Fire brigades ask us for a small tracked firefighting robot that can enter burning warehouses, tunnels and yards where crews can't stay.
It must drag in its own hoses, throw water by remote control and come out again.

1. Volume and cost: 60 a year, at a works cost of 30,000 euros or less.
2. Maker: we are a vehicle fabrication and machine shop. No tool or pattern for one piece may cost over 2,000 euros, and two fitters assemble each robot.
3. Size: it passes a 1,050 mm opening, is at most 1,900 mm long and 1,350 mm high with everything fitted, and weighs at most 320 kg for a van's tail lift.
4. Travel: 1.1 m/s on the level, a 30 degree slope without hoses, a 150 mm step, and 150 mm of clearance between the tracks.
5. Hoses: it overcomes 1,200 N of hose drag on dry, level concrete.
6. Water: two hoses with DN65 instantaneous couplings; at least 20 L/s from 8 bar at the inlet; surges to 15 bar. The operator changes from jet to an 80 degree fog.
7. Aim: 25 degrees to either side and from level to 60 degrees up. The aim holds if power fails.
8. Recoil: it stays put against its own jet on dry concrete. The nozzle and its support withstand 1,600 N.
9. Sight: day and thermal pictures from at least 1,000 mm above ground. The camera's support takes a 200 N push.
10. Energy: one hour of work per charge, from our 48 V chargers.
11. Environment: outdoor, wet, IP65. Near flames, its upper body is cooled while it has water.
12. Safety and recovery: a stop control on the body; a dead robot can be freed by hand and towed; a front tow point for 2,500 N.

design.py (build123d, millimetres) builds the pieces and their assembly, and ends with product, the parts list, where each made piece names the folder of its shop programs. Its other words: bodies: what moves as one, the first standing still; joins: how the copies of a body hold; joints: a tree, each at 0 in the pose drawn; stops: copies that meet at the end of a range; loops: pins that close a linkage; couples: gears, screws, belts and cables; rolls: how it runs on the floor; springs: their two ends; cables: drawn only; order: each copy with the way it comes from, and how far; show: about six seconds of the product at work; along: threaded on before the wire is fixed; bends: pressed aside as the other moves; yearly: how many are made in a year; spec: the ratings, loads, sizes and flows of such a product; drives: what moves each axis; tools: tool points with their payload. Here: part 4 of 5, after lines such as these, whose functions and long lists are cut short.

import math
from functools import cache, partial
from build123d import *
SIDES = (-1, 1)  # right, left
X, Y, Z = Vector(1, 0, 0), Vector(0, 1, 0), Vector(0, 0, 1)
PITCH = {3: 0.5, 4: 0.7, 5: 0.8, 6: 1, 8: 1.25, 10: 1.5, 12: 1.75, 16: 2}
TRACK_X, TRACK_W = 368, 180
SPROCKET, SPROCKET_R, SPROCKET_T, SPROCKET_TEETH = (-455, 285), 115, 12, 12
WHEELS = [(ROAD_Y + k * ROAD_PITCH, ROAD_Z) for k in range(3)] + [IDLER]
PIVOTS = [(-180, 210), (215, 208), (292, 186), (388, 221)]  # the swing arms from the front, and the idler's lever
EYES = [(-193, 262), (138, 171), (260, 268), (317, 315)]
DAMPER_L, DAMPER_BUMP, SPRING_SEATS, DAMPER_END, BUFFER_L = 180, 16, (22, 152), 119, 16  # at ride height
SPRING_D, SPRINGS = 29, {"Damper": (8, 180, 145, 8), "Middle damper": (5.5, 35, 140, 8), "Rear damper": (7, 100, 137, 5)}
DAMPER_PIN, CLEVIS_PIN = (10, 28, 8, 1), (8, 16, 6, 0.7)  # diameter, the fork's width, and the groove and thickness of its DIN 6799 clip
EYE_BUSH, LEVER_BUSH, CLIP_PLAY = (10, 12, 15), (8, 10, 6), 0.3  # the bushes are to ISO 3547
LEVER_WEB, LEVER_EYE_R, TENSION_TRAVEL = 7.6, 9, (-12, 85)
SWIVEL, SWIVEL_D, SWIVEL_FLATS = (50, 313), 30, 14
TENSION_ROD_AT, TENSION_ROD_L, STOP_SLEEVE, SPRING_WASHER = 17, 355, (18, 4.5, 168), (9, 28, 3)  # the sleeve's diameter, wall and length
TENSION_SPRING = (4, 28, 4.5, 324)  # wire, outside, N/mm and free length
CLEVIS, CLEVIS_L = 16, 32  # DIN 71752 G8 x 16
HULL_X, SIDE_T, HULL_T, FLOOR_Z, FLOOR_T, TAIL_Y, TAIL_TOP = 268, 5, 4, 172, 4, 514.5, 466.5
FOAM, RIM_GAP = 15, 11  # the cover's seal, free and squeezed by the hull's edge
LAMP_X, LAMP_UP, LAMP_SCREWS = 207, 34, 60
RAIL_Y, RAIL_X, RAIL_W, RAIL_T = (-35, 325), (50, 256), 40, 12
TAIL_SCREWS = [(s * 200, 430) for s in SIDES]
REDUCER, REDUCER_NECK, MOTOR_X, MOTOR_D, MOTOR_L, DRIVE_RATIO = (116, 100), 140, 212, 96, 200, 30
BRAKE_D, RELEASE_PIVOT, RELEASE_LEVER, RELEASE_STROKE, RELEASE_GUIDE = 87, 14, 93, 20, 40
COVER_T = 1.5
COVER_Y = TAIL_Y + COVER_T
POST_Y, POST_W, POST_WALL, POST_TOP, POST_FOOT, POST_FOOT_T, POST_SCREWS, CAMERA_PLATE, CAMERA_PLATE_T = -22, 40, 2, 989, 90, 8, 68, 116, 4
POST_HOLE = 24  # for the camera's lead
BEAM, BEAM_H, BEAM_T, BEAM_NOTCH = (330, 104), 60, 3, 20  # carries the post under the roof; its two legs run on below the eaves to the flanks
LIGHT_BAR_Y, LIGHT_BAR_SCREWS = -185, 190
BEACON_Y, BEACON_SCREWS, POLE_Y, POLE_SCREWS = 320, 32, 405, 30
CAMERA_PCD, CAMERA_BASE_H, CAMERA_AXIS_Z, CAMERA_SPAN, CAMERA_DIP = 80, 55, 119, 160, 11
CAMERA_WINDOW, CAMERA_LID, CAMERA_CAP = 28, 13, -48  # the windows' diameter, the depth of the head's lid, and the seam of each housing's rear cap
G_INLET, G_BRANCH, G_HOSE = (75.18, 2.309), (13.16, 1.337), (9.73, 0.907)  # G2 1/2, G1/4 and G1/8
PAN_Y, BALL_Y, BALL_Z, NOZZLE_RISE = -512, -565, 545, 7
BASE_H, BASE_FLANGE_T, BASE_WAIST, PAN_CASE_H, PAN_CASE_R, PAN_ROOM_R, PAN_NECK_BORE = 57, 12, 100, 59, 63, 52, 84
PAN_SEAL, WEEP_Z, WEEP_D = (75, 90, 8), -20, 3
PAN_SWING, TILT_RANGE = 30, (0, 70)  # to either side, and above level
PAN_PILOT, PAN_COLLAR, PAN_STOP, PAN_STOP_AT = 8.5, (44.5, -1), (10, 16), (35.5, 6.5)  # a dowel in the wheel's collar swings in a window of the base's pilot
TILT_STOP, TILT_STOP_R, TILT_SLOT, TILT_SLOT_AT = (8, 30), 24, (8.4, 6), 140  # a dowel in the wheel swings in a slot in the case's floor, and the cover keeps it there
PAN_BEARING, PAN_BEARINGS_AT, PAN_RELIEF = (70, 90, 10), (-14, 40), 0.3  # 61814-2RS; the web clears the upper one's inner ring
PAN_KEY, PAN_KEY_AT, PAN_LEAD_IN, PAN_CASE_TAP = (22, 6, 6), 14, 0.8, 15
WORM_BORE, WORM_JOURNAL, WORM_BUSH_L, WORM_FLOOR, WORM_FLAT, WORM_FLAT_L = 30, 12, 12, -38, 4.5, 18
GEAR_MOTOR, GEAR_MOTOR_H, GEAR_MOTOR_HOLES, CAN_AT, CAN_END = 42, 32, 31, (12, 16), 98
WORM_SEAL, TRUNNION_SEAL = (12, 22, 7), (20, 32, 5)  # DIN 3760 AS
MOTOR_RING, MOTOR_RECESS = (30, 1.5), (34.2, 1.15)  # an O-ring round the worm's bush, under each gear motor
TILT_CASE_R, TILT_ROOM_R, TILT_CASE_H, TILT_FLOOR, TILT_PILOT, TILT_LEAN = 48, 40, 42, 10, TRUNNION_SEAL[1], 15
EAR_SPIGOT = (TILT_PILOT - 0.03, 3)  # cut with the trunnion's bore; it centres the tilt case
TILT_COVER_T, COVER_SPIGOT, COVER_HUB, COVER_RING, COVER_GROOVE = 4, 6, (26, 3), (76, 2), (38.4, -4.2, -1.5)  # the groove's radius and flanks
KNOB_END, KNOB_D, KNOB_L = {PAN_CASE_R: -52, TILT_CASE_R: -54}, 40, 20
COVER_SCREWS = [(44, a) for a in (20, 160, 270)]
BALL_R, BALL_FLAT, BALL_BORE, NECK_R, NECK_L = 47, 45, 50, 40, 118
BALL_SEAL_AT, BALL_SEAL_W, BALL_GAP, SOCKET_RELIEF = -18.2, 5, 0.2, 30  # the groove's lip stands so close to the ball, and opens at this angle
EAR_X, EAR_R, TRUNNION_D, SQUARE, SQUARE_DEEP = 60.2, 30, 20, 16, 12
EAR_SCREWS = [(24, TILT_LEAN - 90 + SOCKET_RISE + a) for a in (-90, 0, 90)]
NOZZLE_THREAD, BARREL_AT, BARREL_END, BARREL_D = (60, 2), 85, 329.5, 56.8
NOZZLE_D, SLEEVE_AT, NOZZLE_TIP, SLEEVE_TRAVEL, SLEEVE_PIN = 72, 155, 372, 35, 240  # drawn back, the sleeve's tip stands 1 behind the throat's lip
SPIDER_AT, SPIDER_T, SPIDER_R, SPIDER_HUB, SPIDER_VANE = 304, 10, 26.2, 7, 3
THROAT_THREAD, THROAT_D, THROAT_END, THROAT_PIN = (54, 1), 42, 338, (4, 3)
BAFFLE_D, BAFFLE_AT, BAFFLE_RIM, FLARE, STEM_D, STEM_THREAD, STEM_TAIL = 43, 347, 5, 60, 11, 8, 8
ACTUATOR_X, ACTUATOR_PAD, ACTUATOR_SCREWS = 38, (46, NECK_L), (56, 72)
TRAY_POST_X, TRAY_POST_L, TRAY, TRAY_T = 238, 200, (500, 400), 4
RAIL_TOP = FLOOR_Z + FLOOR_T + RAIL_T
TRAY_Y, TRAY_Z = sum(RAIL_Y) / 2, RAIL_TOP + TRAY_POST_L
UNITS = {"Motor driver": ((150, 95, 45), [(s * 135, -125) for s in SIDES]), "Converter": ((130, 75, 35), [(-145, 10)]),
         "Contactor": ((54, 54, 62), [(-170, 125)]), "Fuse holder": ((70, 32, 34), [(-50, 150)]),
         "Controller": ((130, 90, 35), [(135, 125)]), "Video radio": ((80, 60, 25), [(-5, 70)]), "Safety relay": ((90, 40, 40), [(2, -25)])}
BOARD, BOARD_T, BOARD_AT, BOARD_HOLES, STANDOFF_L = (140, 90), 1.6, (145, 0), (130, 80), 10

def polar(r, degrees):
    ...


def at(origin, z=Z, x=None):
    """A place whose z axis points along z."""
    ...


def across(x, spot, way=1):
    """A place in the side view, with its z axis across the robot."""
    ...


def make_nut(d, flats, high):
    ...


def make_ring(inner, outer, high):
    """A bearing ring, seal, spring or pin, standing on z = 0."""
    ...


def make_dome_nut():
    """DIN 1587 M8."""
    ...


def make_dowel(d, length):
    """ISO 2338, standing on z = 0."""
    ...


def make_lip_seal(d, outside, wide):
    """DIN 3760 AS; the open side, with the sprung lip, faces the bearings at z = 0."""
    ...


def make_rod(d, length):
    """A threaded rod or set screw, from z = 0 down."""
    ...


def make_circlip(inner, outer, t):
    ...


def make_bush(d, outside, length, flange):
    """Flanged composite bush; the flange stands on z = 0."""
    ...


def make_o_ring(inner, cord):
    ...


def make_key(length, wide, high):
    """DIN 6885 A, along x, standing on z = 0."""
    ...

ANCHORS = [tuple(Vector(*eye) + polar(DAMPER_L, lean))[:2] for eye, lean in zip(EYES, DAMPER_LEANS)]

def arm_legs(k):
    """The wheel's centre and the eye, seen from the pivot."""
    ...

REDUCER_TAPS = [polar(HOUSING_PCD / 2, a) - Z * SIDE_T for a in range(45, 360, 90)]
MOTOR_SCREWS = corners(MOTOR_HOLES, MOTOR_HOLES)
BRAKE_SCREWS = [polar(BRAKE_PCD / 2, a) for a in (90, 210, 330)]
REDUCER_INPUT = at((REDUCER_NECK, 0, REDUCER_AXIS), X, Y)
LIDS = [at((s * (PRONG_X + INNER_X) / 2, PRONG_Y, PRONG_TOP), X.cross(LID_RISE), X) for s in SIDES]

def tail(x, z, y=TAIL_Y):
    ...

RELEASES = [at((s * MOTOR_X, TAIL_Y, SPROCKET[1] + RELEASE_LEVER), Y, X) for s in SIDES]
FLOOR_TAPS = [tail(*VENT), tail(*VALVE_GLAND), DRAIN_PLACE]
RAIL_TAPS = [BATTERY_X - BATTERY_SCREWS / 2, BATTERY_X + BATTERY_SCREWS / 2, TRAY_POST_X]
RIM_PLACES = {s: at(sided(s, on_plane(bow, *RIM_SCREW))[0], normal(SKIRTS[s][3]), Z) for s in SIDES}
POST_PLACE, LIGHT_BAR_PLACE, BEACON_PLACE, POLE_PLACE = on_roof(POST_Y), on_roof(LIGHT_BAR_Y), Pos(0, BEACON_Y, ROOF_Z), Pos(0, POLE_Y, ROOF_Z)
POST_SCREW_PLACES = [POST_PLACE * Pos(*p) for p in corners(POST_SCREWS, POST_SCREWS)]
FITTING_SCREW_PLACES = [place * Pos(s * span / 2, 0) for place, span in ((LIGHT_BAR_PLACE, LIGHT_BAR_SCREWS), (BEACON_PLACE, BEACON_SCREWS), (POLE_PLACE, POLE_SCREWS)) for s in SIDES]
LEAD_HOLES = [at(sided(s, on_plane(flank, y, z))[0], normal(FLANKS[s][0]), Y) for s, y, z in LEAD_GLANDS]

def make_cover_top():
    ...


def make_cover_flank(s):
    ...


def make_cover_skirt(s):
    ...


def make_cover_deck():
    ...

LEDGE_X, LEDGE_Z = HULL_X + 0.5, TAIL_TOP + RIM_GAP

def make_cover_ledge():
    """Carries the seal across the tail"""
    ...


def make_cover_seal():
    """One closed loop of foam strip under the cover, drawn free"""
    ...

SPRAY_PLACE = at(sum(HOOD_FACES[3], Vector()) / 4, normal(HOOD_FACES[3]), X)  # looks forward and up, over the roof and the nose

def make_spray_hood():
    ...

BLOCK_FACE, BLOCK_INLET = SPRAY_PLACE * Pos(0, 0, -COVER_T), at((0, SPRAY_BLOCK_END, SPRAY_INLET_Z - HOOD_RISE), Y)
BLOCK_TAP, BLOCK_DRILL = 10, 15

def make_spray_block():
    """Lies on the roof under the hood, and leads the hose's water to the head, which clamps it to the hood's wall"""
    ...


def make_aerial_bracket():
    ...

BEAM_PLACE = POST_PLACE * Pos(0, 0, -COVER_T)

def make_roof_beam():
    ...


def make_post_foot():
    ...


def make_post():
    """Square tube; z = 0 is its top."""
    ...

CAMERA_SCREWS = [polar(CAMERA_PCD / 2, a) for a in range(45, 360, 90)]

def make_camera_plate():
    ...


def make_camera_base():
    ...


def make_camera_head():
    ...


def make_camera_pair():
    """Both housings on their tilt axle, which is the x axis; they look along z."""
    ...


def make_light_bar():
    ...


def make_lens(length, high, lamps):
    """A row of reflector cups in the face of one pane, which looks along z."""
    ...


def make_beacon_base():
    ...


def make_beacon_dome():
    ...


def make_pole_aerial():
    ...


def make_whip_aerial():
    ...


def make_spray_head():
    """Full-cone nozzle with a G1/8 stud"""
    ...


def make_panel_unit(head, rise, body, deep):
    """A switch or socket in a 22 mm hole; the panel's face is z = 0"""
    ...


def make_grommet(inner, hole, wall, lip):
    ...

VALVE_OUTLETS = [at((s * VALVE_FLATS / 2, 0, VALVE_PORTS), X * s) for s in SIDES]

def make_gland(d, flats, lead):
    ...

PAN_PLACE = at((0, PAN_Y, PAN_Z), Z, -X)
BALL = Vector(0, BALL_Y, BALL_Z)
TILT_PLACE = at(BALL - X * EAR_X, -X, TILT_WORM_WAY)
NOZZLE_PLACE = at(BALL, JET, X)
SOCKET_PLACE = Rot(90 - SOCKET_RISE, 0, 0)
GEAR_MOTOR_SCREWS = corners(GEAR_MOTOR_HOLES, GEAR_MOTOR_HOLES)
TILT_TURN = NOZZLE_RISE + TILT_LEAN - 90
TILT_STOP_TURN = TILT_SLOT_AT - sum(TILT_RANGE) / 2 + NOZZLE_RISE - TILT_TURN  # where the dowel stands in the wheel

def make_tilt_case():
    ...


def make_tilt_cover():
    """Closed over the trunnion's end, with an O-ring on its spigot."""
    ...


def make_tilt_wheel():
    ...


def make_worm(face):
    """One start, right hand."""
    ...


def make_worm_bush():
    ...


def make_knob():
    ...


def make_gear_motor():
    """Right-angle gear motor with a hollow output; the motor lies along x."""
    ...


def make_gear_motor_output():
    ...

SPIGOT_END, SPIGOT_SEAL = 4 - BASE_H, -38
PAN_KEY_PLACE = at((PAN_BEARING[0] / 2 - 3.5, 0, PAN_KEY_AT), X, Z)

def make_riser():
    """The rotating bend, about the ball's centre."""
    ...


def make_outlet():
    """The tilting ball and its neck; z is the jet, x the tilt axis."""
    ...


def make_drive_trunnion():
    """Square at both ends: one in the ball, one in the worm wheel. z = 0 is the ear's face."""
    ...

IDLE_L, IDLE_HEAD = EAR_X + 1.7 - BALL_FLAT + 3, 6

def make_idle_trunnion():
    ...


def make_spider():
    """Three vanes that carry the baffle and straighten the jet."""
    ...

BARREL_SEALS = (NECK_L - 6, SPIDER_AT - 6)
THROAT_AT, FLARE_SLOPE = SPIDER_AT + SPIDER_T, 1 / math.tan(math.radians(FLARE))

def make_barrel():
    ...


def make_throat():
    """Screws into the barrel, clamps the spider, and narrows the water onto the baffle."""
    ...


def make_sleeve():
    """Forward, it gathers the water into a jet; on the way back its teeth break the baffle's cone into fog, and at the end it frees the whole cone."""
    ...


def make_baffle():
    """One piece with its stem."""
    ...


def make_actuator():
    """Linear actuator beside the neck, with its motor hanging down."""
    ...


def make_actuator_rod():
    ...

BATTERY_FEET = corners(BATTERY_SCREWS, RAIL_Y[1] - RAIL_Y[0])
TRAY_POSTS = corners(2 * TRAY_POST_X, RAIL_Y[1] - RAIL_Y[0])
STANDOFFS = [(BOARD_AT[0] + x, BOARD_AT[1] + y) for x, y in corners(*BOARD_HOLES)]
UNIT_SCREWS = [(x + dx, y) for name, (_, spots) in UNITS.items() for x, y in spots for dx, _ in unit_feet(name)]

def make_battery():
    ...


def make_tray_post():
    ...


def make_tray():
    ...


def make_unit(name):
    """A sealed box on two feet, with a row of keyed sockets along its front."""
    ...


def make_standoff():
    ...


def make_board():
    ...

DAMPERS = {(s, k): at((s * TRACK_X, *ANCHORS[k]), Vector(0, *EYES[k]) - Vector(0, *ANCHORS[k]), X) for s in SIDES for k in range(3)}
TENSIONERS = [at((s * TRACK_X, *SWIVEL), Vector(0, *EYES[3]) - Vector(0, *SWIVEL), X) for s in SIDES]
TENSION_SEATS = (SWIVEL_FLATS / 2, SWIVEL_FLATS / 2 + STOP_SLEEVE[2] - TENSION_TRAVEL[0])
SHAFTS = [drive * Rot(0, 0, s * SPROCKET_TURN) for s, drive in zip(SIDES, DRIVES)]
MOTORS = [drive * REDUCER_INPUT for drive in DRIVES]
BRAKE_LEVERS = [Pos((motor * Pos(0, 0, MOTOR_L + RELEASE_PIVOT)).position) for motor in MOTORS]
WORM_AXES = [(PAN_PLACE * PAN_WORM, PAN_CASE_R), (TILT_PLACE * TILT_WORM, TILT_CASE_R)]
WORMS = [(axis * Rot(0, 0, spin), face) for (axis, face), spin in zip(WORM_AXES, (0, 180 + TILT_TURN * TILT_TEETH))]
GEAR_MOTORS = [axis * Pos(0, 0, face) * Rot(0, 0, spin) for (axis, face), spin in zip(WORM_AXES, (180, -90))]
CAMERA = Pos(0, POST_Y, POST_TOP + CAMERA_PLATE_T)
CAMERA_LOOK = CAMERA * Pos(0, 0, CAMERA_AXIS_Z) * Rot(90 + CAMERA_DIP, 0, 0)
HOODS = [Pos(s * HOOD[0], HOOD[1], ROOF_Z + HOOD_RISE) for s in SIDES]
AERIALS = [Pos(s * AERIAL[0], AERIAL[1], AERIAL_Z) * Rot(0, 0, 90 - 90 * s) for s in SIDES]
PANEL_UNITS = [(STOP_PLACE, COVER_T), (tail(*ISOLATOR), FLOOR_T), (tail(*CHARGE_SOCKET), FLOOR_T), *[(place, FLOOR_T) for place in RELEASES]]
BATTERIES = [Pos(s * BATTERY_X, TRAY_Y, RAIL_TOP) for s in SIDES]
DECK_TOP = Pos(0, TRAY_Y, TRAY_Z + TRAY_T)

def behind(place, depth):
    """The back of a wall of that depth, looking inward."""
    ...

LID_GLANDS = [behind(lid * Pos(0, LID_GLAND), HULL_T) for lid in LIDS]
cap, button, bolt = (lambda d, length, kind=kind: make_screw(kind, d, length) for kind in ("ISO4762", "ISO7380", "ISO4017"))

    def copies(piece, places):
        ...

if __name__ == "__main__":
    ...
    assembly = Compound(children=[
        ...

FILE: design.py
        PAN_PLACE * PAN_KEY_PLACE * make_key(*PAN_KEY),  # Pan key-1
        PAN_PLACE * Pos(0, 0, PAN_BEARINGS_AT[0] - 2.55) * make_circlip(67, 78, 2.5),  # Pan circlip-1
        PAN_PLACE * Pos(0, 0, SPIGOT_SEAL) * make_o_ring(64.5, 3),  # Pan O-ring-1
        Pos(BALL) * make_riser(),  # Riser bend-1
        WORMS[0][0] * make_worm(PAN_CASE_R),  # Pan worm-1
        WORMS[1][0] * make_worm(TILT_CASE_R),  # Tilt worm-1
        *copies(make_worm_bush(), [axis * Pos(0, 0, z) for axis, face in WORM_AXES for z in (WORM_FLOOR, face - WORM_BUSH_L)]),  # Worm bush
        *copies(make_lip_seal(*WORM_SEAL), [behind(axis, -KNOB_END[face] - WORM_SEAL[2]) for axis, face in WORM_AXES]),  # Worm seal
        *copies(make_o_ring(*MOTOR_RING), [axis * Pos(0, 0, face - MOTOR_RECESS[1] / 2) for axis, face in WORM_AXES]),  # Motor O-ring
        *copies(make_gear_motor(), GEAR_MOTORS),  # Gear motor
        *copies(make_gear_motor_output(), [worm * Pos(0, 0, face) for worm, face in WORMS]),  # Gear motor output
        *copies(cap(4, 40), [motor * Pos(*p, GEAR_MOTOR_H) for motor in GEAR_MOTORS for p in GEAR_MOTOR_SCREWS]),  # Gear motor screw
        *copies(make_knob(), [worm * Pos(0, 0, KNOB_END[face] - KNOB_L - 0.5) for worm, face in WORMS]),  # Hand knob
        *copies(make_rod(5, 10), [worm * at((WORM_FLAT + 10, 0, KNOB_END[face] - KNOB_L / 2 - 0.5), X) for worm, face in WORMS]),  # Knob set screw
        TILT_PLACE * make_tilt_case(),  # Tilt gear case-1
        *copies(cap(6, 16), [TILT_PLACE * Pos(polar(*p) + Z * (TILT_FLOOR - 6)) for p in EAR_SCREWS]),  # Tilt case screw
        TILT_PLACE * Pos(0, 0, TILT_CASE_H) * make_tilt_cover(),  # Tilt cover-1
        behind(TILT_PLACE, COVER_SPIGOT - TILT_CASE_H) * make_bush(WORM_JOURNAL, 14, 7, 20),  # Cover bush-1
        TILT_PLACE * Pos(0, 0, TILT_CASE_H + sum(COVER_GROOVE[1:]) / 2) * make_o_ring(*COVER_RING),  # Cover O-ring-1
        behind(TILT_PLACE, -TILT_FLOOR) * make_lip_seal(*TRUNNION_SEAL),  # Trunnion seal-1
        *copies(button(4, 12), [TILT_PLACE * Pos(polar(*p) + Z * (TILT_CASE_H + TILT_COVER_T)) for p in COVER_SCREWS]),  # Tilt cover screw
        *copies(make_bush(TRUNNION_D, TRUNNION_D + 3, 16.5, 30), [TILT_PLACE * Pos(0, 0, EAR_SPIGOT[1]), at(BALL + X * EAR_X, X)]),  # Trunnion bush
        TILT_PLACE * Rot(0, 0, TILT_TURN) * make_drive_trunnion(),  # Drive trunnion-1
        TILT_PLACE * Rot(0, 0, TILT_TURN) * make_tilt_wheel(),  # Tilt worm wheel-1
        TILT_PLACE * Pos(polar(TILT_STOP_R, TILT_TURN + TILT_STOP_TURN) + Z * (TILT_FLOOR - TILT_SLOT[1] + 0.5)) * make_dowel(*TILT_STOP),  # Tilt stop pin-1
        at(BALL + X * (BALL_FLAT - 3), X) * make_idle_trunnion(),  # Idle trunnion-1
        at(BALL + X * (BALL_FLAT - 3 + IDLE_L + IDLE_HEAD), X) * cap(8, 35),  # Trunnion screw-1
        Pos(BALL) * SOCKET_PLACE * Pos(0, 0, BALL_SEAL_AT) * make_o_ring(86, 4),  # Ball O-ring-1
        NOZZLE_PLACE * make_outlet(),  # Ball outlet-1
        NOZZLE_PLACE * Pos(0, 0, SPIDER_AT) * make_spider(),  # Spider-1
        NOZZLE_PLACE * make_baffle(),  # Baffle-1
        behind(NOZZLE_PLACE, -SPIDER_AT) * make_dome_nut(),  # Baffle nut-1
        NOZZLE_PLACE * make_throat(),  # Throat ring-1
        NOZZLE_PLACE * make_barrel(),  # Nozzle barrel-1
        NOZZLE_PLACE * Pos(0, 0, BARREL_SEALS[0]) * make_o_ring(58.5, 2.5),  # Barrel O-ring-1
        NOZZLE_PLACE * Pos(0, 0, BARREL_SEALS[1]) * make_o_ring(52.5, 2.5),  # Sleeve O-ring-1
        NOZZLE_PLACE * make_sleeve(),  # Nozzle sleeve-1
        NOZZLE_PLACE * make_actuator(),  # Sleeve actuator-1
        NOZZLE_PLACE * make_actuator_rod(),  # Sleeve actuator rod-1
        *copies(cap(5, 35), [NOZZLE_PLACE * at((ACTUATOR_X + 30, 0, z), X) for z in ACTUATOR_SCREWS]),  # Actuator screw
        NOZZLE_PLACE * at((NOZZLE_D / 2 + 25, 0, SLEEVE_PIN), X) * cap(5, 30),  # Sleeve screw-1
        NOZZLE_PLACE * at((-NOZZLE_D / 2, 0, SLEEVE_PIN), -X) * button(5, 6),  # Blanking screw-1

        *copies(make_battery(), BATTERIES),  # Battery
        *copies(button(6, 12), [battery * Pos(*p, 3) for battery in BATTERIES for p in BATTERY_FEET]),  # Battery screw
        *copies(make_tray_post(), [Pos(x, TRAY_Y + y, RAIL_TOP) for x, y in TRAY_POSTS]),  # Tray post
        Pos(0, TRAY_Y, TRAY_Z) * make_tray(),  # Equipment tray-1
        *copies(button(6, 12), [DECK_TOP * Pos(*p) for p in TRAY_POSTS]),  # Tray screw
        *copies(make_unit("Motor driver"), [DECK_TOP * Pos(*p) for p in UNITS["Motor driver"][1]]),  # Motor driver
        DECK_TOP * Pos(*UNITS["Converter"][1][0]) * make_unit("Converter"),  # Converter-1
        DECK_TOP * Pos(*UNITS["Contactor"][1][0]) * make_unit("Contactor"),  # Contactor-1
        DECK_TOP * Pos(*UNITS["Fuse holder"][1][0]) * make_unit("Fuse holder"),  # Fuse holder-1
        DECK_TOP * Pos(*UNITS["Controller"][1][0]) * make_unit("Controller"),  # Controller-1
        DECK_TOP * Pos(*UNITS["Video radio"][1][0]) * make_unit("Video radio"),  # Video radio-1
        DECK_TOP * Pos(*UNITS["Safety relay"][1][0]) * make_unit("Safety relay"),  # Safety relay-1
        *copies(button(4, 8), [DECK_TOP * Pos(*p, 3) for p in UNIT_SCREWS]),  # Unit screw
        *copies(make_standoff(), [DECK_TOP * Pos(*p) for p in STANDOFFS]),  # Standoff
        DECK_TOP * Pos(*BOARD_AT, STANDOFF_L) * make_board(),  # Monitor board-1
        *copies(cap(3, 6), [DECK_TOP * Pos(*p, STANDOFF_L + BOARD_T) for p in STANDOFFS]),  # Board screw
        PANEL_UNITS[0][0] * make_panel_unit(40, 39, 20, 47),  # Emergency stop button-1
        PANEL_UNITS[1][0] * make_panel_unit(32, 34, 20, 50),  # Isolator-1
        PANEL_UNITS[2][0] * make_panel_unit(28, 24, 20, 30),  # Charge socket-1

        *copies(make_nut(22, 27, 5), [behind(place, t) for place, t in PANEL_UNITS]),  # Panel nut

        Location() * make_cover_top(),  # Cover top-1
        Location() * make_cover_flank(-1),  # Right cover flank-1
        Location() * make_cover_flank(1),  # Left cover flank-1
        Location() * make_cover_skirt(-1),  # Right skirt-1
        Location() * make_cover_skirt(1),  # Left skirt-1
        Location() * make_cover_deck(),  # Cover deck-1
        Pos(0, TAIL_Y - FOAM / 2, LEDGE_Z) * make_cover_ledge(),  # Cover ledge-1
        Location() * make_cover_seal(),  # Cover seal-1
        BEAM_PLACE * make_roof_beam(),  # Roof beam-1
        *copies(make_ring(6.4, 18, 1.6), RIM_PLACES.values()),  # Cover washer
        *copies(button(6, 12), [place * Pos(0, 0, 1.6) for place in RIM_PLACES.values()]),  # Cover screw
        *copies(button(6, 12), [tail(*p, COVER_Y) for p in TAIL_SCREWS]),  # Tail screw
        *copies(make_spray_hood(), HOODS),  # Spray hood
        *copies(make_spray_head(), [hood * SPRAY_PLACE for hood in HOODS]),  # Spray head
        *copies(make_spray_block(), HOODS),  # Spray block
        *copies(make_aerial_bracket(), AERIALS),  # Aerial bracket
        *copies(make_whip_aerial(), AERIALS),  # Whip aerial
        *copies(make_nut(12, 18, 6), [behind(aerial, COVER_T) for aerial in AERIALS]),  # Aerial nut
        *copies(make_gland(12, 15, 6), [behind(place, COVER_T) for place in LEAD_HOLES]),  # Lead gland
        *copies(make_nut(12, 15, 3), LEAD_HOLES),  # Gland nut
        POLE_PLACE * make_pole_aerial(),  # Pole aerial-1
        BEACON_PLACE * make_beacon_base(),  # Beacon base-1
        BEACON_PLACE * make_beacon_dome(),  # Beacon dome-1
        LIGHT_BAR_PLACE * make_light_bar(),  # Light bar-1
        LIGHT_BAR_PLACE * at((0, -18, 49), -Y, X) * make_lens(185.6, 25.6, 12),  # Light bar lens-1
        *copies(button(6, 12), [behind(place, COVER_T) for place in FITTING_SCREW_PLACES]),  # Fitting screw
        POST_PLACE * make_post_foot(),  # Post foot-1
        POST_PLACE * make_grommet(15, POST_HOLE, POST_FOOT_T, 1.2),  # Post grommet-1
        *copies(button(6, 12), [behind(place, COVER_T + BEAM_T) for place in POST_SCREW_PLACES]),  # Post screw
        Pos(0, POST_Y, POST_TOP) * make_post(),  # Camera post-1
        Pos(0, POST_Y, POST_TOP) * make_camera_plate(),  # Camera plate-1
        *copies(button(6, 12), [behind(CAMERA * Pos(p), CAMERA_PLATE_T) for p in CAMERA_SCREWS]),  # Camera screw
        CAMERA * make_camera_base(),  # Camera base-1
        CAMERA * make_camera_head(),  # Camera head-1
        CAMERA_LOOK * make_camera_pair(),  # Camera housings-1
        *copies(make_ring(0, CAMERA_WINDOW - 0.4, 2), [CAMERA_LOOK * Pos(s * CAMERA_SPAN / 2, 0, 66) for s in SIDES]),  # Camera window
    ])


# ======== The product
def n(name, *numbers):
    return [f"{name}-{k}" for k in numbers or (1,)]


def batch(name, size, k):
    """The k-th set of so many copies, counted from 0."""
    return n(name, *range(size * k + 1, size * k + size + 1))


def spot(place, x=0, y=0, z=0):
    return list((place * Pos(x, y, z)).position)


def way(place, x=0, y=0, z=1):
    return list((place * Pos(x, y, z)).position - place.position)


def thread(male, d, pitch, start, end):
    return {"male": male, "d": d, "pitch": pitch, "from": list(start), "to": list(end)}


def taps(d, depth, places):
    return [thread(False, d, PITCH[d], spot(place), spot(place, z=-depth)) for place in places]


def made(name, material, finish, **more):
    return {name: {"folder": name.lower().replace(" ", "_"), "material": material, "finish": finish, **more}}


def bought(name, what, finish=None, material=None, grams=None, **more):
    return {name: {key: value for key, value in {"bought": what, "finish": finish, "material": material, "grams": grams, **more}.items() if value}}


STEEL, STRONG, SHEET, STAINLESS, ALU, BRONZE = "mild steel S235", "structural steel S355", "steel DC01", "stainless steel 304", "aluminium 6061-T6", "phosphor bronze"
RED, BLACK, ORANGE, WHITE, DARK = "#d8283c paint", "#1c1c1e paint", "#e08a1e paint", "#e6e6dc paint", "#26262a anodised aluminium"
DAMPER_NAMES = {name: f"coil-over damper {DAMPER_L + droop} mm, {DAMPER_BUMP + droop} mm travel, bushed eye, bump and rebound buffers, spring {rate} N/mm of {free} free length, in shot-peened and preset 54SiCr6"
                for name, (_, rate, free, droop) in SPRINGS.items()}
REDUCER_NAME = "right-angle planetary reducer 30:1, 300 N m, hollow shaft 32"
MOTOR_NAME = "brushless motor 48 V 1500 W, 3000 rpm, 4.8 N m, Hall sensors and encoder"
BRAKE_NAME = "spring-applied holding brake 6 N m, 24 V, bore 14, 87 x 36.3, with hand release, 40 N at its lever"
RELEASE_NAME = f"twist-lock pull handle with 2 mm stainless wire rope and interlock contact, stroke {RELEASE_STROKE}, 22 mm hole, IP67"
GEAR_MOTOR_NAME = "right-angle planetary gear motor 24 V 50 W, 75 rpm, 4 N m, multi-turn absolute encoder with two analogue outputs of 0.5 to 4.5 V, suppressed, IP67"
ACTUATOR_NAME = f"electric linear actuator 24 V 15 W, 300 N, 5 mm/s, stroke {SLEEVE_TRAVEL}, end switches and potentiometer, IP67"
CAMERA_NAME = "pan-tilt day and thermal camera 24 V 40 W, stepper motors with worm gears, encoders and slip ring, IP67"
BUSH = "flanged composite bush 20 x 23 x 16.5, flange 30"
UNDER = lambda *points: [at(p, -Z) for p in points]
# Screws without a lock nut, the baffle's nut, the throat ring, the barrel and the spray heads go in with medium thread lock, which also seals those that hold water in or out.
# The beacon's go in with neutral silicone, as thread lock cracks polycarbonate.
SCREWS = {"Tow bolt": "ISO4017 M8x25", "Tow washer": "ISO7089 M8", "Nose screw": "ISO7380 M8x10", "Lamp screw": "ISO7380 M4x8", "Frame bolt": "ISO4017 M12x70", "Tie screw": "ISO7380 M8x16",
          "Tension rod": f"ROD M8x{TENSION_ROD_L}", "Tension nut": "ISO4032 M8", "Tension lock nut": "ISO7040 M8", "Axle washer": "ISO7089 M16", "Axle nut": "ISO7040 M16",
          "Housing screw": "ISO4762 M10x30", "Sprocket screw": "ISO4762 M8x25", "Drum screw": "ISO4762 M8x20",
          "Motor screw": "ISO4762 M6x20", "Brake screw": "ISO4762 M4x45", "Flange bolt": "ISO4017 M8x50", "Flange nut": "ISO7040 M8", "Pan case screw": "ISO4762 M6x25",
          "Gear motor screw": "ISO4762 M4x40", "Knob set screw": "ISO4026 M5x10", "Tilt case screw": "ISO4762 M6x16", "Tilt cover screw": "ISO7380 M4x12", "Trunnion screw": "ISO4762 M8x35",
          "Baffle nut": "DIN1587 M8", "Actuator screw": "ISO4762 M5x35", "Sleeve screw": "ISO4762 M5x30", "Blanking screw": "ISO7380 M5x6", "Battery screw": "ISO7380 M6x12",
          "Tray screw": "ISO7380 M6x12", "Unit screw": "ISO7380 M4x8", "Board screw": "ISO4762 M3x6", "Cover screw": "ISO7380 M6x12", "Aerial nut": "ISO4035 M12",
          "Fitting screw": "ISO7380 M6x12", "Tail screw": "ISO7380 M6x12", "Post screw": "ISO7380 M6x12", "Camera screw": "ISO7380 M6x12"}
PANEL_THREAD = [thread(True, 22, 1.5, (0, 0, -14), (0, 0, -0.5))]
pieces = {}
for entry in (
        made("Hull floor", STEEL, BLACK, threads=[thread(False, 16, 1.5, spot(place), spot(place, z=-FLOOR_T)) for place in FLOOR_TAPS]),
        *[made(name, STEEL, BLACK) for name in ("Front rib", "Rear rib", "Prong plate", "Prong lid", "Monitor seat", "Frame stub", "Cover boss", "Frame tie")],
        made("Floor rail", STEEL, BLACK, threads=taps(6, RAIL_T, [Pos(x, 0, RAIL_T) for x in RAIL_TAPS])),
        *[made(name, STEEL, RED) for name in ("Slot side", "Slot wall", "Tow bracket")],
        *[made(name, SHEET, RED) for name in ("Right nose cap", "Left nose cap", "Nose cheek", "Cover top", "Right cover flank", "Left cover flank", "Right skirt", "Left skirt", "Cover deck", "Cover ledge", "Roof beam",
                                              "Spray hood", "Aerial bracket")],
        made("Hull side", STRONG, BLACK), made("Frame plate", STRONG, "#303032 paint"),
        made("Post foot", STEEL, ORANGE), made("Camera post", STEEL, ORANGE), made("Camera plate", STEEL, WHITE),
        *[made(name, ALU, DARK) for name in ("Front swing arm", "Middle swing arm", "Rear swing arm", "Idler lever", "Wheel", "Sprocket", "Sprocket drum", "Drive housing", "Pan base", "Pan gear case", "Tilt gear case", "Tilt cover",
                                             "Hand knob", "Nozzle sleeve")],
        made("Baffle", ALU, DARK, threads=[thread(True, STEM_THREAD, PITCH[STEM_THREAD], (0, 0, SPIDER_AT - STEM_TAIL), (0, 0, SPIDER_AT + 3))]),
        made("Throat ring", ALU, DARK, threads=[thread(True, *THROAT_THREAD, (0, 0, THROAT_AT + 2), (0, 0, BARREL_END - 2.5))]),
        made("Spray block", ALU, "aluminium", threads=[thread(False, *G_HOSE, spot(place), spot(place, z=-BLOCK_TAP)) for place in (BLOCK_FACE, BLOCK_INLET)]),
        *[made(name, STAINLESS, "stainless steel") for name in ("Pivot pin", "Swivel pin", "Stop sleeve", "Axle", "Main pipe", "Inlet nipple", "Drive trunnion", "Idle trunnion", "Spider", "Tow shim")],
        *[made(name, "stainless steel 420", "stainless steel") for name in ("Frame spacer", "Pan worm", "Tilt worm")],
        made("Pipe flange", STAINLESS, BLACK), made("Anchor pin", "alloy steel 42CrMo4", "zinc steel"), made("Drive shaft", "alloy steel 42CrMo4", "nickel"), made("Bearing sleeve", STEEL, "steel"),
        made("Bearing spacer", ALU, "aluminium"),
        *[made(name, BRONZE, "bronze") for name in ("Pan worm wheel", "Tilt worm wheel", "Worm bush")],
        made("Riser bend", "aluminium A356", "#77787a paint"), made("Flange gasket", "rubber EPDM", "black rubber"),
        made("Ball outlet", ALU, "aluminium", threads=[thread(False, *NOZZLE_THREAD, (0, 0, BARREL_AT + 4), (0, 0, NECK_L - 13.5))]),
        made("Nozzle barrel", ALU, "aluminium", threads=[thread(True, *NOZZLE_THREAD, (0, 0, BARREL_AT + 4), (0, 0, BARREL_AT + 15)), thread(False, *THROAT_THREAD, (0, 0, THROAT_AT + 2), (0, 0, BARREL_END))]),
        made("Tray post", ALU, "aluminium", threads=[thread(True, 6, 1, (0, 0, -9), (0, 0, -2)), *taps(6, 12, [Pos(0, 0, TRAY_POST_L)])]),
        made("Equipment tray", "aluminium 5052-H32", "aluminium"), made("Monitor board", "FR4", "green"),
        *[bought(name, what, "#26262a zinc flake steel" if name in ("Nose screw", "Sprocket screw", "Drum screw", "Tie screw", "Frame bolt", "Housing screw", "Flange bolt", "Flange nut") else "stainless steel") for name, what in SCREWS.items()],
        *[bought(name, f"hexagon weld nut DIN 929 M{d}", "steel", STEEL, threads=taps(d, high, [Pos(0, 0, high)])) for name, d, high in (("Tow nut", 8, 6.5), ("Tail nut", 6, 5))],
        *[bought(name, f"headed clevis pin {d} h11 for a fork of {fork}, with a groove for a DIN 6799 clip", "stainless steel", "stainless steel 420")
          for name, (d, fork, _, _) in (("Damper pin", DAMPER_PIN), ("Clevis pin", CLEVIS_PIN))],
        bought("Damper pin clip", f"DIN6799 {DAMPER_PIN[2]}", "stainless steel"), bought("Clevis pin clip", f"DIN6799 {CLEVIS_PIN[2]}", "stainless steel"),
        *[bought(name, "plain composite bush {} x {} x {}, PTFE lined".format(*size), "tin-plated steel", STEEL) for name, size in (("Eye bush", EYE_BUSH), ("Lever bush", LEVER_BUSH))],
        bought("Cover seal", "self-adhesive closed-cell EPDM foam strip 15 x 15, 3.5 m", "black rubber", "foam", 110),
        bought("Vent", "membrane vent plug M16 x 1.5, IP68", "black plastic", "PA6", 3, threads=[thread(True, 16, 1.5, (0, 0, -6), (0, 0, 0))]),
        bought("Track", "rubber track 180 x 62.8 x 44, aramid cord, flame retardant", "black rubber", "rubber", 14500),
        bought("Arm bush", BUSH, "tin-plated steel", STEEL, 16), bought("Trunnion bush", BUSH, "tin-plated steel", STEEL, 16),
        bought("Cover bush", "flanged composite bush 12 x 14 x 7, flange 20", "tin-plated steel", STEEL, 4),
        *[bought(f"{name} {part}", what, finish, material, grams) for name, what in DAMPER_NAMES.items()
          for part, finish, material, grams in (("body", DARK, ALU, 130), ("rod", "blackened steel", STEEL, 120), ("buffer", "black rubber", "rubber NR", 3),
                                                ("rebound buffer", "black rubber", "rubber NBR", 1), ("spring", BLACK, "spring steel", round(7 * SPRINGS[name][0] ** 2)))],
        bought("Tension spring", "compression spring, wire {}, outside {}, {} N/mm, free length {}, 36 active coils, ground ends".format(*TENSION_SPRING), "stainless steel", "stainless spring steel 301", 280),
        bought("Spring washer", "extra large washer ISO 7094 M8, 28 x 3", "stainless steel", STAINLESS), bought("Cover washer", "large washer ISO 7093 M6, 18 x 1.6", "stainless steel", STAINLESS),
        bought("Clevis", "clevis DIN 71752 G8 x 16", "stainless steel", STAINLESS, threads=taps(8, CLEVIS_L - CLEVIS, [Pos(0, 0, CLEVIS_L)])),
        bought("Pan stop pin", "ISO2338 {}x{}".format(*PAN_STOP)), bought("Tilt stop pin", "ISO2338 {}x{}".format(*TILT_STOP)),
        bought("Drain plug", "screw plug DIN 908 M16 x 1.5, hexagon socket 8", "stainless steel", STAINLESS, threads=[thread(True, 16, 1.5, (0, 0, -12), (0, 0, 0))]),
        *[bought(name, f"bonded seal {size}, steel ring with a nitrile lip", "zinc steel", STEEL) for name, size in (("Drain seal", "M16"), ("Branch seal", "G1/4"))],
        bought("Wheel bearing outer", "BEARING 6204", grams=70), bought("Wheel bearing inner", "BEARING 6204", grams=36),  # the sealed 6204-2RS
        *[bought(f"Drive bearing {ring}", "ball bearing 6007-2RS, 35 x 62 x 14, 16 kN", "steel", "bearing steel 100Cr6", grams) for ring, grams in (("outer", 100), ("inner", 55))],
        *[bought(f"Pan bearing {ring}", "thin section bearing 61814-2RS, 70 x 90 x 10, radial, 13 kN", "steel", "bearing steel 100Cr6", grams) for ring, grams in (("outer", 85), ("inner", 55))],
        bought("Pan thrust bearing", "axial needle roller and cage assembly AXK 7095, 70 x 95 x 4, 53 kN, static 250 kN", "steel", "bearing steel 100Cr6", 60),
        bought("Thrust washer", "hardened thrust bearing washer AS 7095, 70 x 95 x 1", "steel", "bearing steel 100Cr6", 25),
        bought("Wheel circlip", "bore circlip DIN 472 47 x 1.75", "blackened steel", "spring steel", flexible=True),
        bought("Shaft circlip", "shaft circlip DIN 471 35 x 1.5", "blackened steel", "spring steel", flexible=True),
        bought("Pan circlip", "shaft circlip DIN 471 70 x 2.5", "blackened steel", "spring steel", flexible=True),
        bought("Drive key", "parallel key DIN 6885 A 10 x 8 x 50", "steel", "steel C45"), bought("Pan key", "parallel key DIN 6885 A 6 x 6 x 22", "steel", "steel C45"),
        bought("Shaft seal", "radial shaft seal DIN 3760 AS 40 x 62 x 7, NBR", "black rubber", "rubber NBR", 27),
        *[bought(name, "radial shaft seal DIN 3760 AS {} x {} x {}, NBR".format(*size), "black rubber", "rubber NBR", grams)
          for name, size, grams in (("Pan seal", PAN_SEAL, 30), ("Worm seal", WORM_SEAL, 4), ("Trunnion seal", TRUNNION_SEAL, 6))],
        *[bought(name, "ORING {}x{}".format(*size), "black rubber", "rubber NBR") for name, size in (("Motor O-ring", MOTOR_RING), ("Cover O-ring", COVER_RING))],
        bought("Reducer case", REDUCER_NAME, "aluminium", ALU, 6200, threads=taps(10, 18, [Pos(p) for p in REDUCER_TAPS]) + taps(6, 14, [REDUCER_INPUT * Pos(*p) for p in MOTOR_SCREWS])),
        bought("Reducer output", REDUCER_NAME, "steel", "steel C45", 1100), bought("Reducer input", REDUCER_NAME, "steel", "steel C45", 500),
        bought("Drive motor stator", MOTOR_NAME, BLACK, STEEL, 5200, threads=taps(4, 10, [Pos(p + Z * MOTOR_L) for p in BRAKE_SCREWS])), bought("Drive motor rotor", MOTOR_NAME, "steel", "steel C45", 2300),
        bought("Brake body", BRAKE_NAME, "zinc steel", STEEL, 820), bought("Brake disc", BRAKE_NAME, "blackened steel", STEEL, 80),
        bought("Brake release lever", BRAKE_NAME, "zinc steel", STEEL, 60),
        bought("Release guide", RELEASE_NAME, "stainless steel", STAINLESS, 110, threads=PANEL_THREAD), bought("Release handle", RELEASE_NAME, "black plastic", "PA6-GF30", 50),
        bought("Pipe elbow", "butt-weld elbow 90 degrees, short radius, 76 x 3", BLACK, STAINLESS),
        bought("Breeching", "two-way collecting breeching, 2.5 inch BSP swivel nut with gasket, two DN65 instantaneous couplings with non-return flaps and drain, 16 bar", "aluminium", ALU, 2400,
               threads=[thread(False, *G_INLET, (0, 0, -22), (0, 0, 0))]),
        bought("Pipe grommet", "rubber grommet for 76 pipe in an 84 hole", "black rubber", "rubber EPDM"),
        bought("Lead gland", "nickel-plated cable gland M12 x 1.5 with O-ring and strain relief, 3 to 6.5 mm, IP68", "nickel", "brass C360", 14, threads=[thread(True, 12, 1.5, (0, 0, -6), (0, 0, 0))]),
        bought("Gland nut", "gland lock nut M12 x 1.5", "nickel", "brass C360", threads=[thread(False, 12, 1.5, (0, 0, 0), (0, 0, 3))]),
        bought("Post grommet", "rubber grommet 15 in a 24 hole, 8 mm panel", "black rubber", "rubber EPDM"),
        bought("Spray valve", "solenoid valve for water G1/4, 24 V 8 W, 16 bar, two G1/8 outlets, IP67", "brass", "brass CW617N", 320,
               threads=[thread(True, *G_BRANCH, (0, 0, -8), (0, 0, 0)), *[thread(False, *G_HOSE, spot(place), spot(place, z=-9)) for place in VALVE_OUTLETS]]),
        bought("Spray head", "full-cone spray nozzle G1/8, 120 degrees, 5 L/min at 8 bar", "#c8283c anodised aluminium", ALU, threads=[thread(True, *G_HOSE, (0, 0, -9), (0, 0, 0))]),
        bought("Hose end", "crimped end of a steel-braided PTFE hose DN5, 200 bar, with a swivel stud G1/8 and its seal ring", "stainless steel", STAINLESS, threads=[thread(True, *G_HOSE, (0, 0, -8), (0, 0, 0))]),
        bought("Cable gland", "nickel-plated cable gland M16 x 1.5, short thread, 5 to 9 mm, IP68", "nickel", "brass C360", 22, threads=[thread(True, 16, 1.5, (0, 0, -6), (0, 0, 0))]),
        *[bought(name, f"ORING {size}", "black rubber", "rubber EPDM") for name, size in (("Pan O-ring", "64.5x3"), ("Ball O-ring", "86x4"), ("Barrel O-ring", "58.5x2.5"), ("Sleeve O-ring", "52.5x2.5"))],
        bought("Gear motor", GEAR_MOTOR_NAME, "#24202a paint", ALU, 780), bought("Gear motor output", GEAR_MOTOR_NAME, "steel", "steel C45", 40),
        bought("Sleeve actuator", ACTUATOR_NAME, BLACK, ALU, 520), bought("Sleeve actuator rod", ACTUATOR_NAME, "blackened steel", STAINLESS, 70),
        bought("Battery", "lithium iron phosphate battery 48 V 25 Ah, 1200 Wh, with protection board, thermistor and fused charge port, IP67", "dark grey paint", STEEL, 14000),
        bought("Motor driver", "brushless motor driver 48 V 40 A, 80 A peak, CAN, enable input, brake output, IP65", "aluminium", ALU, 750),
        bought("Converter", "DC-DC converter 48 V to 24 V 15 A, IP67", "aluminium", ALU, 550),
        bought("Contactor", "sealed contactor 48 V 150 A with precharge and coil suppressor", "black plastic", "PA6-GF30 V0", 430),
        bought("Fuse holder", "sealed fuse block 58 V with a 60 A fuse for each pack and a 15 A branch fuse", "black plastic", "PA6-GF30 V0", 120),
        bought("Controller", "vehicle controller 24 V 6 W with data radio, CAN, RS-485, inclinometer and a safety-switched 10 A output, IP67", "black plastic", ALU, 480),
        bought("Video radio", "video encoder and radio 24 V 12 W, IP65", "aluminium", ALU, 220),
        bought("Safety relay", "two-channel safety relay 24 V 2 W with six 6 A contacts and coil suppressors, IP67", "yellow plastic", "PA6-GF30 V0", 180),
        bought("Standoff", "hexagon standoff M3 x 10, male-female", "nickel", "brass C360", threads=[thread(True, 3, 0.5, (0, 0, -6), (0, 0, 0)), *taps(3, 7, [Pos(0, 0, STANDOFF_L)])]),
        bought("Emergency stop button", "emergency stop button 22 mm, 40 mm head, twist release, 2 NC, IP67", "red plastic", "PA6", 60, threads=PANEL_THREAD),
        bought("Isolator", "key battery isolator switch 48 V 100 A, 22 mm hole, IP67", "black plastic", "PA6", 110, threads=PANEL_THREAD),
        bought("Charge socket", "charge socket 58 V 20 A with cap, 22 mm hole, IP67", "black plastic", "PA6", 45, threads=PANEL_THREAD),
        bought("Panel nut", "panel nut M22 x 1.5", "nickel", "brass C360", threads=[thread(False, 22, 1.5, (0, 0, 0), (0, 0, 5))]),
        bought("Nose lamp", "driving lamp 24 V 9 W with six LEDs, IP67", BLACK, ALU, 130, threads=taps(4, 8, UNDER(*[(s * LAMP_SCREWS / 2, 0, 0) for s in SIDES]))),
        bought("Nose lamp lens", "driving lamp 24 V 9 W with six LEDs, IP67", "chrome", "PC", 8),
        bought("Light bar", "light bar 24 V 36 W with twelve LEDs and brackets, IP67", BLACK, ALU, 800, threads=taps(6, 12, UNDER(*[(s * LIGHT_BAR_SCREWS / 2, 0, 0) for s in SIDES]))),
        bought("Light bar lens", "light bar 24 V 36 W with twelve LEDs and brackets, IP67", "chrome", "PC", 20),
        bought("Beacon base", "flashing beacon 24 V 3 W with LEDs, IP65", "#3a1418 plastic", "PC", 90, threads=taps(6, 12, UNDER(*[(s * BEACON_SCREWS / 2, 0, 0) for s in SIDES]))),
        bought("Beacon dome", "flashing beacon 24 V 3 W with LEDs, IP65", "#b81820 plastic", "PC", 40),
        bought("Pole aerial", "glass-fibre video aerial 44 x 335", "#a4a6a4 plastic", "PA6-GF30", 420, threads=taps(6, 12, UNDER(*[(s * POLE_SCREWS / 2, 0, 0) for s in SIDES]))),
        bought("Whip aerial", "spring-foot whip aerial 407 long, M12 stud", "black plastic", "PA6-GF30", 110, threads=[thread(True, 12, 1.75, (0, 0, -12), (0, 0, 0))]),
        bought("Camera base", CAMERA_NAME, WHITE, ALU, 900, threads=taps(6, 12, UNDER(*CAMERA_SCREWS))), bought("Camera head", CAMERA_NAME, WHITE, ALU, 1500),
        bought("Camera housings", CAMERA_NAME, WHITE, ALU, 1400), bought("Camera window", CAMERA_NAME, "#14161a plastic", "glass", 5)):
    pieces.update(entry)

bodies, joints, joins, loops, couples, springs, drives, stops, bends, order = {"hull": []}, [], [], [], [], [], [], [], [], []


def hinge(name, on, carries, place, **more):
    bodies[name] = carries
    joints.append({"name": name, "type": "hinge", "on": on, "moves": name, "at": spot(place), "axis": way(place), **more})


def join(kind, first, others):
    joins.extend([first, other, kind] for other in others)


def put(names, direction=None, travel=0, **more):
    step = {"put": [names] if isinstance(names, str) else names, **more}
    return step | {"from": list(direction), "travel": travel} if direction is not None else step


def each(name, first, places, travel):
    """Copies that go in one by one, each down the z axis of its place."""
    return [put(f"{name}-{first + k}", way(place), travel) for k, place in enumerate(places)]


def group(name, *steps):
    return {"group": name, "steps": list(steps)}


# The hull is MAG welded in a jig and leak tested; seams where two plates meet only at their edges are welded too, but not listed
order.append(group("hull", put("Hull floor-1"), put("Slot wall-1", Z, 400), put("Slot side-1", Z, 400), put("Slot side-2", Z, 400), put("Monitor seat-1", -Y, 300),
                   put(n("Floor rail", 1, 2, 3, 4) + n("Front rib") + n("Rear rib"), Z, 400), put(n("Tail nut", 1, 2), -Y, 20), *[put(batch("Tow nut", 2, i), X * s, 20) for i, s in enumerate(SIDES)],
                   put("Hull side-1", -X, 50), put("Hull side-2", X, 50), put(n("Prong plate", 1, 2), -Y, 50), put(n("Prong lid", 1, 2), way(LIDS[0]), 30),
                   *[put(batch("Frame stub", 4, i) + n("Cover boss", i + 1), X * s, 50) for i, s in enumerate(SIDES)]))
order += [put("@hull"), put(["Vent-1", "Cable gland-6"], Y, 20), put("Drain seal-1", -Z, 20), put("Drain plug-1", -Z, 20),
          *[put(f"Cable gland-{4 + k}", path=[way(place, z=20), [0, 250, 0], [0, 0, 250]]) for k, place in enumerate(LID_GLANDS)]]
join("weld", "Hull floor-1", n("Hull side", 1, 2) + n("Slot side", 1, 2) + n("Slot wall") + n("Floor rail", 1, 2, 3, 4) + n("Front rib") + n("Rear rib") + n("Tail nut", 1, 2))
join("weld", "Monitor seat-1", n("Slot side", 1, 2) + n("Slot wall"))
join("weld", "Slot wall-1", n("Slot side", 1, 2))

def arm_angle(k, swing, shorter):
    """The arm's angle when its damper or tensioner is so much shorter than at ride height."""
    eye, anchor = arm_legs(k)[1], Vector(*[*ANCHORS, SWIVEL][k]) - Vector(*PIVOTS[k])
    length, now = (anchor - eye).length - shorter, anchor.get_signed_angle(eye, Z)
    then = math.degrees(math.acos((eye.length ** 2 + anchor.length ** 2 - length ** 2) / (2 * eye.length * anchor.length)))
    return math.trunc(100 * swing * (math.copysign(then, now) - now)) / 100


ARMS = ("Front swing arm", "Middle swing arm", "Rear swing arm", "Idler lever")
for i, (s, side) in enumerate(zip(SIDES, ("right", "left"))):
    out, one, x = X * s, lambda name: f"{name}-{i + 1}", s * TRACK_X
    join("weld", one("Hull side"), batch("Frame stub", 4, i) + [one("Prong plate"), one("Prong lid"), one("Cover boss"), "Front rib-1", "Rear rib-1"])
    join("weld", one("Slot side"), [one("Prong plate"), one("Prong lid"), *batch("Tow nut", 2, i)])

    # Track drive; flange sealant goes under the housing
    outers, inners, drums = (batch(piece, 2, i) for piece in ("Drive bearing outer", "Drive bearing inner", "Sprocket drum"))
    hinge(f"{side} sprocket", "hull", [*map(one, ("Drive shaft", "Sprocket", "Drive key", "Shaft circlip", "Bearing sleeve", "Reducer output")), *inners, *batch("Sprocket screw", 6, i), *drums,
                                       *batch("Drum screw", 12, i)], across(x, SPROCKET))
    hinge(f"{side} rotor", "hull", [*map(one, ("Drive motor rotor", "Reducer input", "Brake disc"))], MOTORS[i])
    couples.append({"follows": f"{side} rotor", "drive": f"{side} sprocket", "ratio": s * DRIVE_RATIO, "between": [one("Reducer input"), one("Reducer output")], "unit": True})
    drives.append({"joint": f"{side} sprocket", "by": [one("Drive motor stator"), one("Drive motor rotor")], "rated": 130, "peak": 260, "speed": 600, "brake": True})
    lever, handle, lift = f"{side} brake lever", f"{side} brake release", round(math.degrees(1 / RELEASE_LEVER), 2)
    hinge(lever, "hull", [one("Brake release lever")], at(BRAKE_LEVERS[i].position, -X))
    bodies[handle] = [one("Release handle")]
    joints.append({"name": handle, "type": "slide", "on": "hull", "moves": handle, "at": spot(RELEASES[i]), "axis": list(Y), "range": [0, RELEASE_STROKE], "holds_by": [one("Release handle"), one("Release guide")]})
    stops += [{"joint": handle, "at": mm, "between": [one("Release handle"), one("Release guide")]} for mm in (0, RELEASE_STROKE)]
    couples.append({"follows": lever, "drive": handle, "ratio": lift, "between": [one("Brake release lever"), one("Release handle")], "cable": True})
    join("press", one("Drive housing"), [one("Shaft seal"), *outers])
    join("press", one("Drive shaft"), inners)
    order += [group(f"{side} gearmotor", put([*map(one, ("Reducer case", "Reducer output", "Reducer input"))]), put([one("Drive motor stator"), one("Drive motor rotor")], Y, 60),
                    put(batch("Motor screw", 4, i), Y, 200), put([*map(one, ("Brake body", "Brake disc", "Brake release lever"))], Y, 40), put(batch("Brake screw", 3, i), Y, 60)),
              put(f"@{side} gearmotor", path=[list(out * -11.5), [0, 0, 30], [0, 75, 0], [0, 0, 400]]),
              group(f"{side} output", put(one("Drive housing")), put(one("Shaft seal"), out, 30), put(one("Drive shaft"), out, 180), put([outers[1], inners[1]], -out, 160),
                    put(one("Bearing sleeve"), -out, 150), put([outers[0], inners[0]], -out, 110), put(one("Shaft circlip"), -out, 100), put(one("Drive key"), way(SHAFTS[i], 1, 0, 0), 20)),
              put(f"@{side} output", out, 120), put(batch("Housing screw", 4, i), out, 110),
              group(f"{side} sprocket", put(one("Sprocket")), put(drums[0], -out, 20), put(batch("Drum screw", 6, 2 * i), -out, 60)), put(f"@{side} sprocket", out, 90), put(batch("Sprocket screw", 6, i), out, 50)]

    # Track frame, built lying on its outer plate with the four bolts standing up through it
    plates, frame, inner_wheels, wheels = batch("Frame plate", 2, i), [], [], []
    for k, (arm, name) in enumerate(zip(map(one, ARMS), ("front", "middle", "rear", "idler"))):
        station, link = 4 * i + k, f"{side} {name}"
        outers, inners, pair, clips, bushes = (batch(piece, 2, station) for piece in ("Wheel bearing outer", "Wheel bearing inner", "Wheel", "Wheel circlip", "Arm bush"))
        spacer, axle_copy, washer, nut = (f"{piece}-{station + 1}" for piece in ("Bearing spacer", "Axle", "Axle washer", "Axle nut"))
        steps = [put(arm), put(clips[0], -X, 20), put(clips[1], X, 20), put([outers[0], inners[0]], -X, 20), put(spacer, X, 40), put([outers[1], inners[1]], X, 20), put(bushes[0], -X, 25), put(bushes[1], X, 25)]
        swing = math.copysign(1, arm_legs(k)[0].X)
        if k < 3:  # a coil-over carries the arm, a third of the way into its travel
            kind = list(SPRINGS)[k]
            body, rod, buffer, rebound, spring = (one(f"{kind} {part}") for part in ("body", "rod", "buffer", "rebound buffer", "spring"))
            eye, pin, clip = (f"{piece}-{3 * i + k + 1}" for piece in ("Eye bush", "Damper pin", "Damper pin clip"))
            place, seats, travel, push, guide, sliding = DAMPERS[s, k], SPRING_SEATS, (-SPRINGS[kind][3], DAMPER_BUMP), -1, f"{link} damper", [rod, buffer, rebound]
            hinge(guide, "hull", [body, spring], across(x, ANCHORS[k]))
            meeting = [[rebound, body], [rod, body]]
            bends.append([buffer, body])
            steps += [put(eye, X, 25), put([body, rod, buffer, rebound, spring], way(place, z=-1), 40)]
        else:  # the spring presses the idler into the track
            eye, pin, clip = map(one, ("Lever bush", "Clevis pin", "Clevis pin clip"))
            swivel, spring, sleeve, seat, end_nut, nuts = *map(one, ("Swivel pin", "Tension spring", "Stop sleeve", "Spring washer", "Tension lock nut")), batch("Tension nut", 3, i)
            place, seats, travel, push, guide = TENSIONERS[i], TENSION_SEATS, TENSION_TRAVEL, 1, f"{link} swivel"
            sliding, back = [one("Tension rod"), one("Clevis"), sleeve, seat, end_nut, *nuts], way(place, z=-1)
            hinge(guide, "hull", [swivel, spring], across(x, SWIVEL))
            meeting = [[sleeve, swivel], [end_nut, swivel]]
            steps += [group(f"{side} tensioner", put(one("Tension rod")), *[put(copy, way(place), 80) for copy in (*nuts, one("Clevis"))], *[put(copy, back, 250) for copy in (seat, sleeve, spring, swivel, end_nut)]),
                      put(eye, X, 25), put(f"@{side} tensioner", back, 40)]
        ends = [arm_angle(k, swing, -push * mm) for mm in travel]
        stops += [{"joint": f"{link} arm", "at": angle, "between": copies} for angle, copies in zip(ends, meeting)]
        hinge(f"{link} arm", "hull", [arm, eye, *clips, *bushes, *outers], across(x, PIVOTS[k], swing), range=ends)
        bodies[f"{link} rod"] = [*sliding, pin, clip]
        joints.append({"name": f"{link} rod", "type": "slide", "on": guide, "moves": f"{link} rod", "at": spot(place, z=DAMPER_END if k < 3 else 0), "axis": way(place, z=push), "range": list(travel)})
        loops.append({"between": [f"{link} rod", f"{link} arm"], "at": [x, *EYES[k]], "axis": list(X)})
        springs.append({"copy": spring, "from": [guide, spot(place, z=seats[0])], "to": [f"{link} rod", spot(place, z=seats[1])]})
        join("press", arm, [*outers, *bushes, eye])
        hinge(f"{link} wheels", f"{link} arm", [*pair, *inners, spacer, axle_copy, washer, nut], across(x, WHEELS[k]))
        couples.append({"follows": f"{link} wheels", "drive": f"{side} sprocket", "between": [pair[1], one("Sprocket")], "belt": one("Track")})
        frame += [group(f"{link} arm", *steps, put(pin, -X, 40), put(clip, way(place), 12)), put(f"@{link} arm", -out, 80)]
        inner_wheels += [put(pair[0], -out, 40), put(axle_copy, -out, 140)]
        wheels += [put(pair[1], out, 100), put(washer, out, 40), put(nut, out, 40)]
    order += [group(f"{side} frame", put(plates[1]), put(batch("Frame bolt", 4, i), out, 90),
                    put(batch("Pivot pin", 3, i) + batch("Anchor pin", 3, i) + batch("Frame spacer", 4, i) + batch("Frame tie", 2, i), -out, 80), put(batch("Tie screw", 2, 2 * i + 1), out, 25),
                    *frame, put(plates[0], -out, 40), put(batch("Tie screw", 2, 2 * i), -out, 25), *inner_wheels),
              put(f"@{side} frame", out, 100), put(one("Track"), out, 200),  # the track slides on while the outer wheels and drum are off and the idler is drawn in
              *wheels, put(drums[1], out, 100), put(batch("Drum screw", 6, 2 * i + 1), out, 70)]

# Water main, TIG welded with purge gas
join("weld", "Pipe elbow-1", ["Main pipe-1", "Pipe flange-1"])
join("weld", "Main pipe-1", ["Inlet nipple-1"])
order += [put("Pipe grommet-1", -Y, 30), put("Pipe grommet-2", Y, 30),
          group("main", put("Main pipe-1"), put("Inlet nipple-1", Y, 30), put("Pipe elbow-1", -Y, 30), put("Pipe flange-1", Z, 30)), put("@main", -Y, 1200),
          put("Branch seal-1", Z, 20), put("Spray valve-1", Z, 30), put("Hose end-1", -X, 20), put("Hose end-2", X, 20), put("Breeching-1", Y, 50), put(n("Cable gland", 1, 2, 3), -Y, 30)]

# Monitor; the gear cases are packed with grease, and the O-rings take silicone grease. Anaerobic flange sealant closes the two joints that carry load metal to metal:
# the pan case on its base, and the tilt case on the riser's ear. The lip seals go over flats and squares on a fitting sleeve.
worm_turn = [axis for axis, _ in WORM_AXES]
hinge("monitor pan", "hull", [*n("Riser bend"), *n("Pan worm wheel"), *n("Pan stop pin"), *n("Pan key"), *n("Pan circlip"), *n("Pan O-ring"), *n("Pan bearing inner", 1, 2), *n("Tilt gear case"), *n("Tilt case screw", 1, 2, 3),
                              *n("Pan thrust bearing"), *n("Thrust washer", 1, 2), *n("Trunnion seal"), *n("Cover O-ring"), *n("Worm seal", 2), *n("Motor O-ring", 2),
                              *n("Tilt cover"), *n("Cover bush"), *n("Tilt cover screw", 1, 2, 3), *n("Trunnion bush", 1, 2), *n("Ball O-ring"), *n("Worm bush", 3, 4), *n("Gear motor", 2),
                              *batch("Gear motor screw", 4, 1)], PAN_PLACE, range=[-PAN_SWING, PAN_SWING])
hinge("monitor tilt", "monitor pan", [f"{name}-1" for name in ("Ball outlet", "Drive trunnion", "Tilt worm wheel", "Tilt stop pin", "Idle trunnion", "Trunnion screw", "Spider", "Baffle", "Baffle nut", "Throat ring",
                                                               "Nozzle barrel", "Barrel O-ring", "Sleeve O-ring", "Sleeve actuator")] + n("Actuator screw", 1, 2),
      at(BALL, -X), range=[rise - NOZZLE_RISE for rise in TILT_RANGE])
stops += [{"joint": "monitor pan", "at": s * PAN_SWING, "between": ["Pan stop pin-1", "Pan base-1"]} for s in SIDES]
stops += [{"joint": "monitor tilt", "at": rise - NOZZLE_RISE, "between": ["Tilt stop pin-1", "Tilt gear case-1"]} for rise in TILT_RANGE]
worm_steps = []
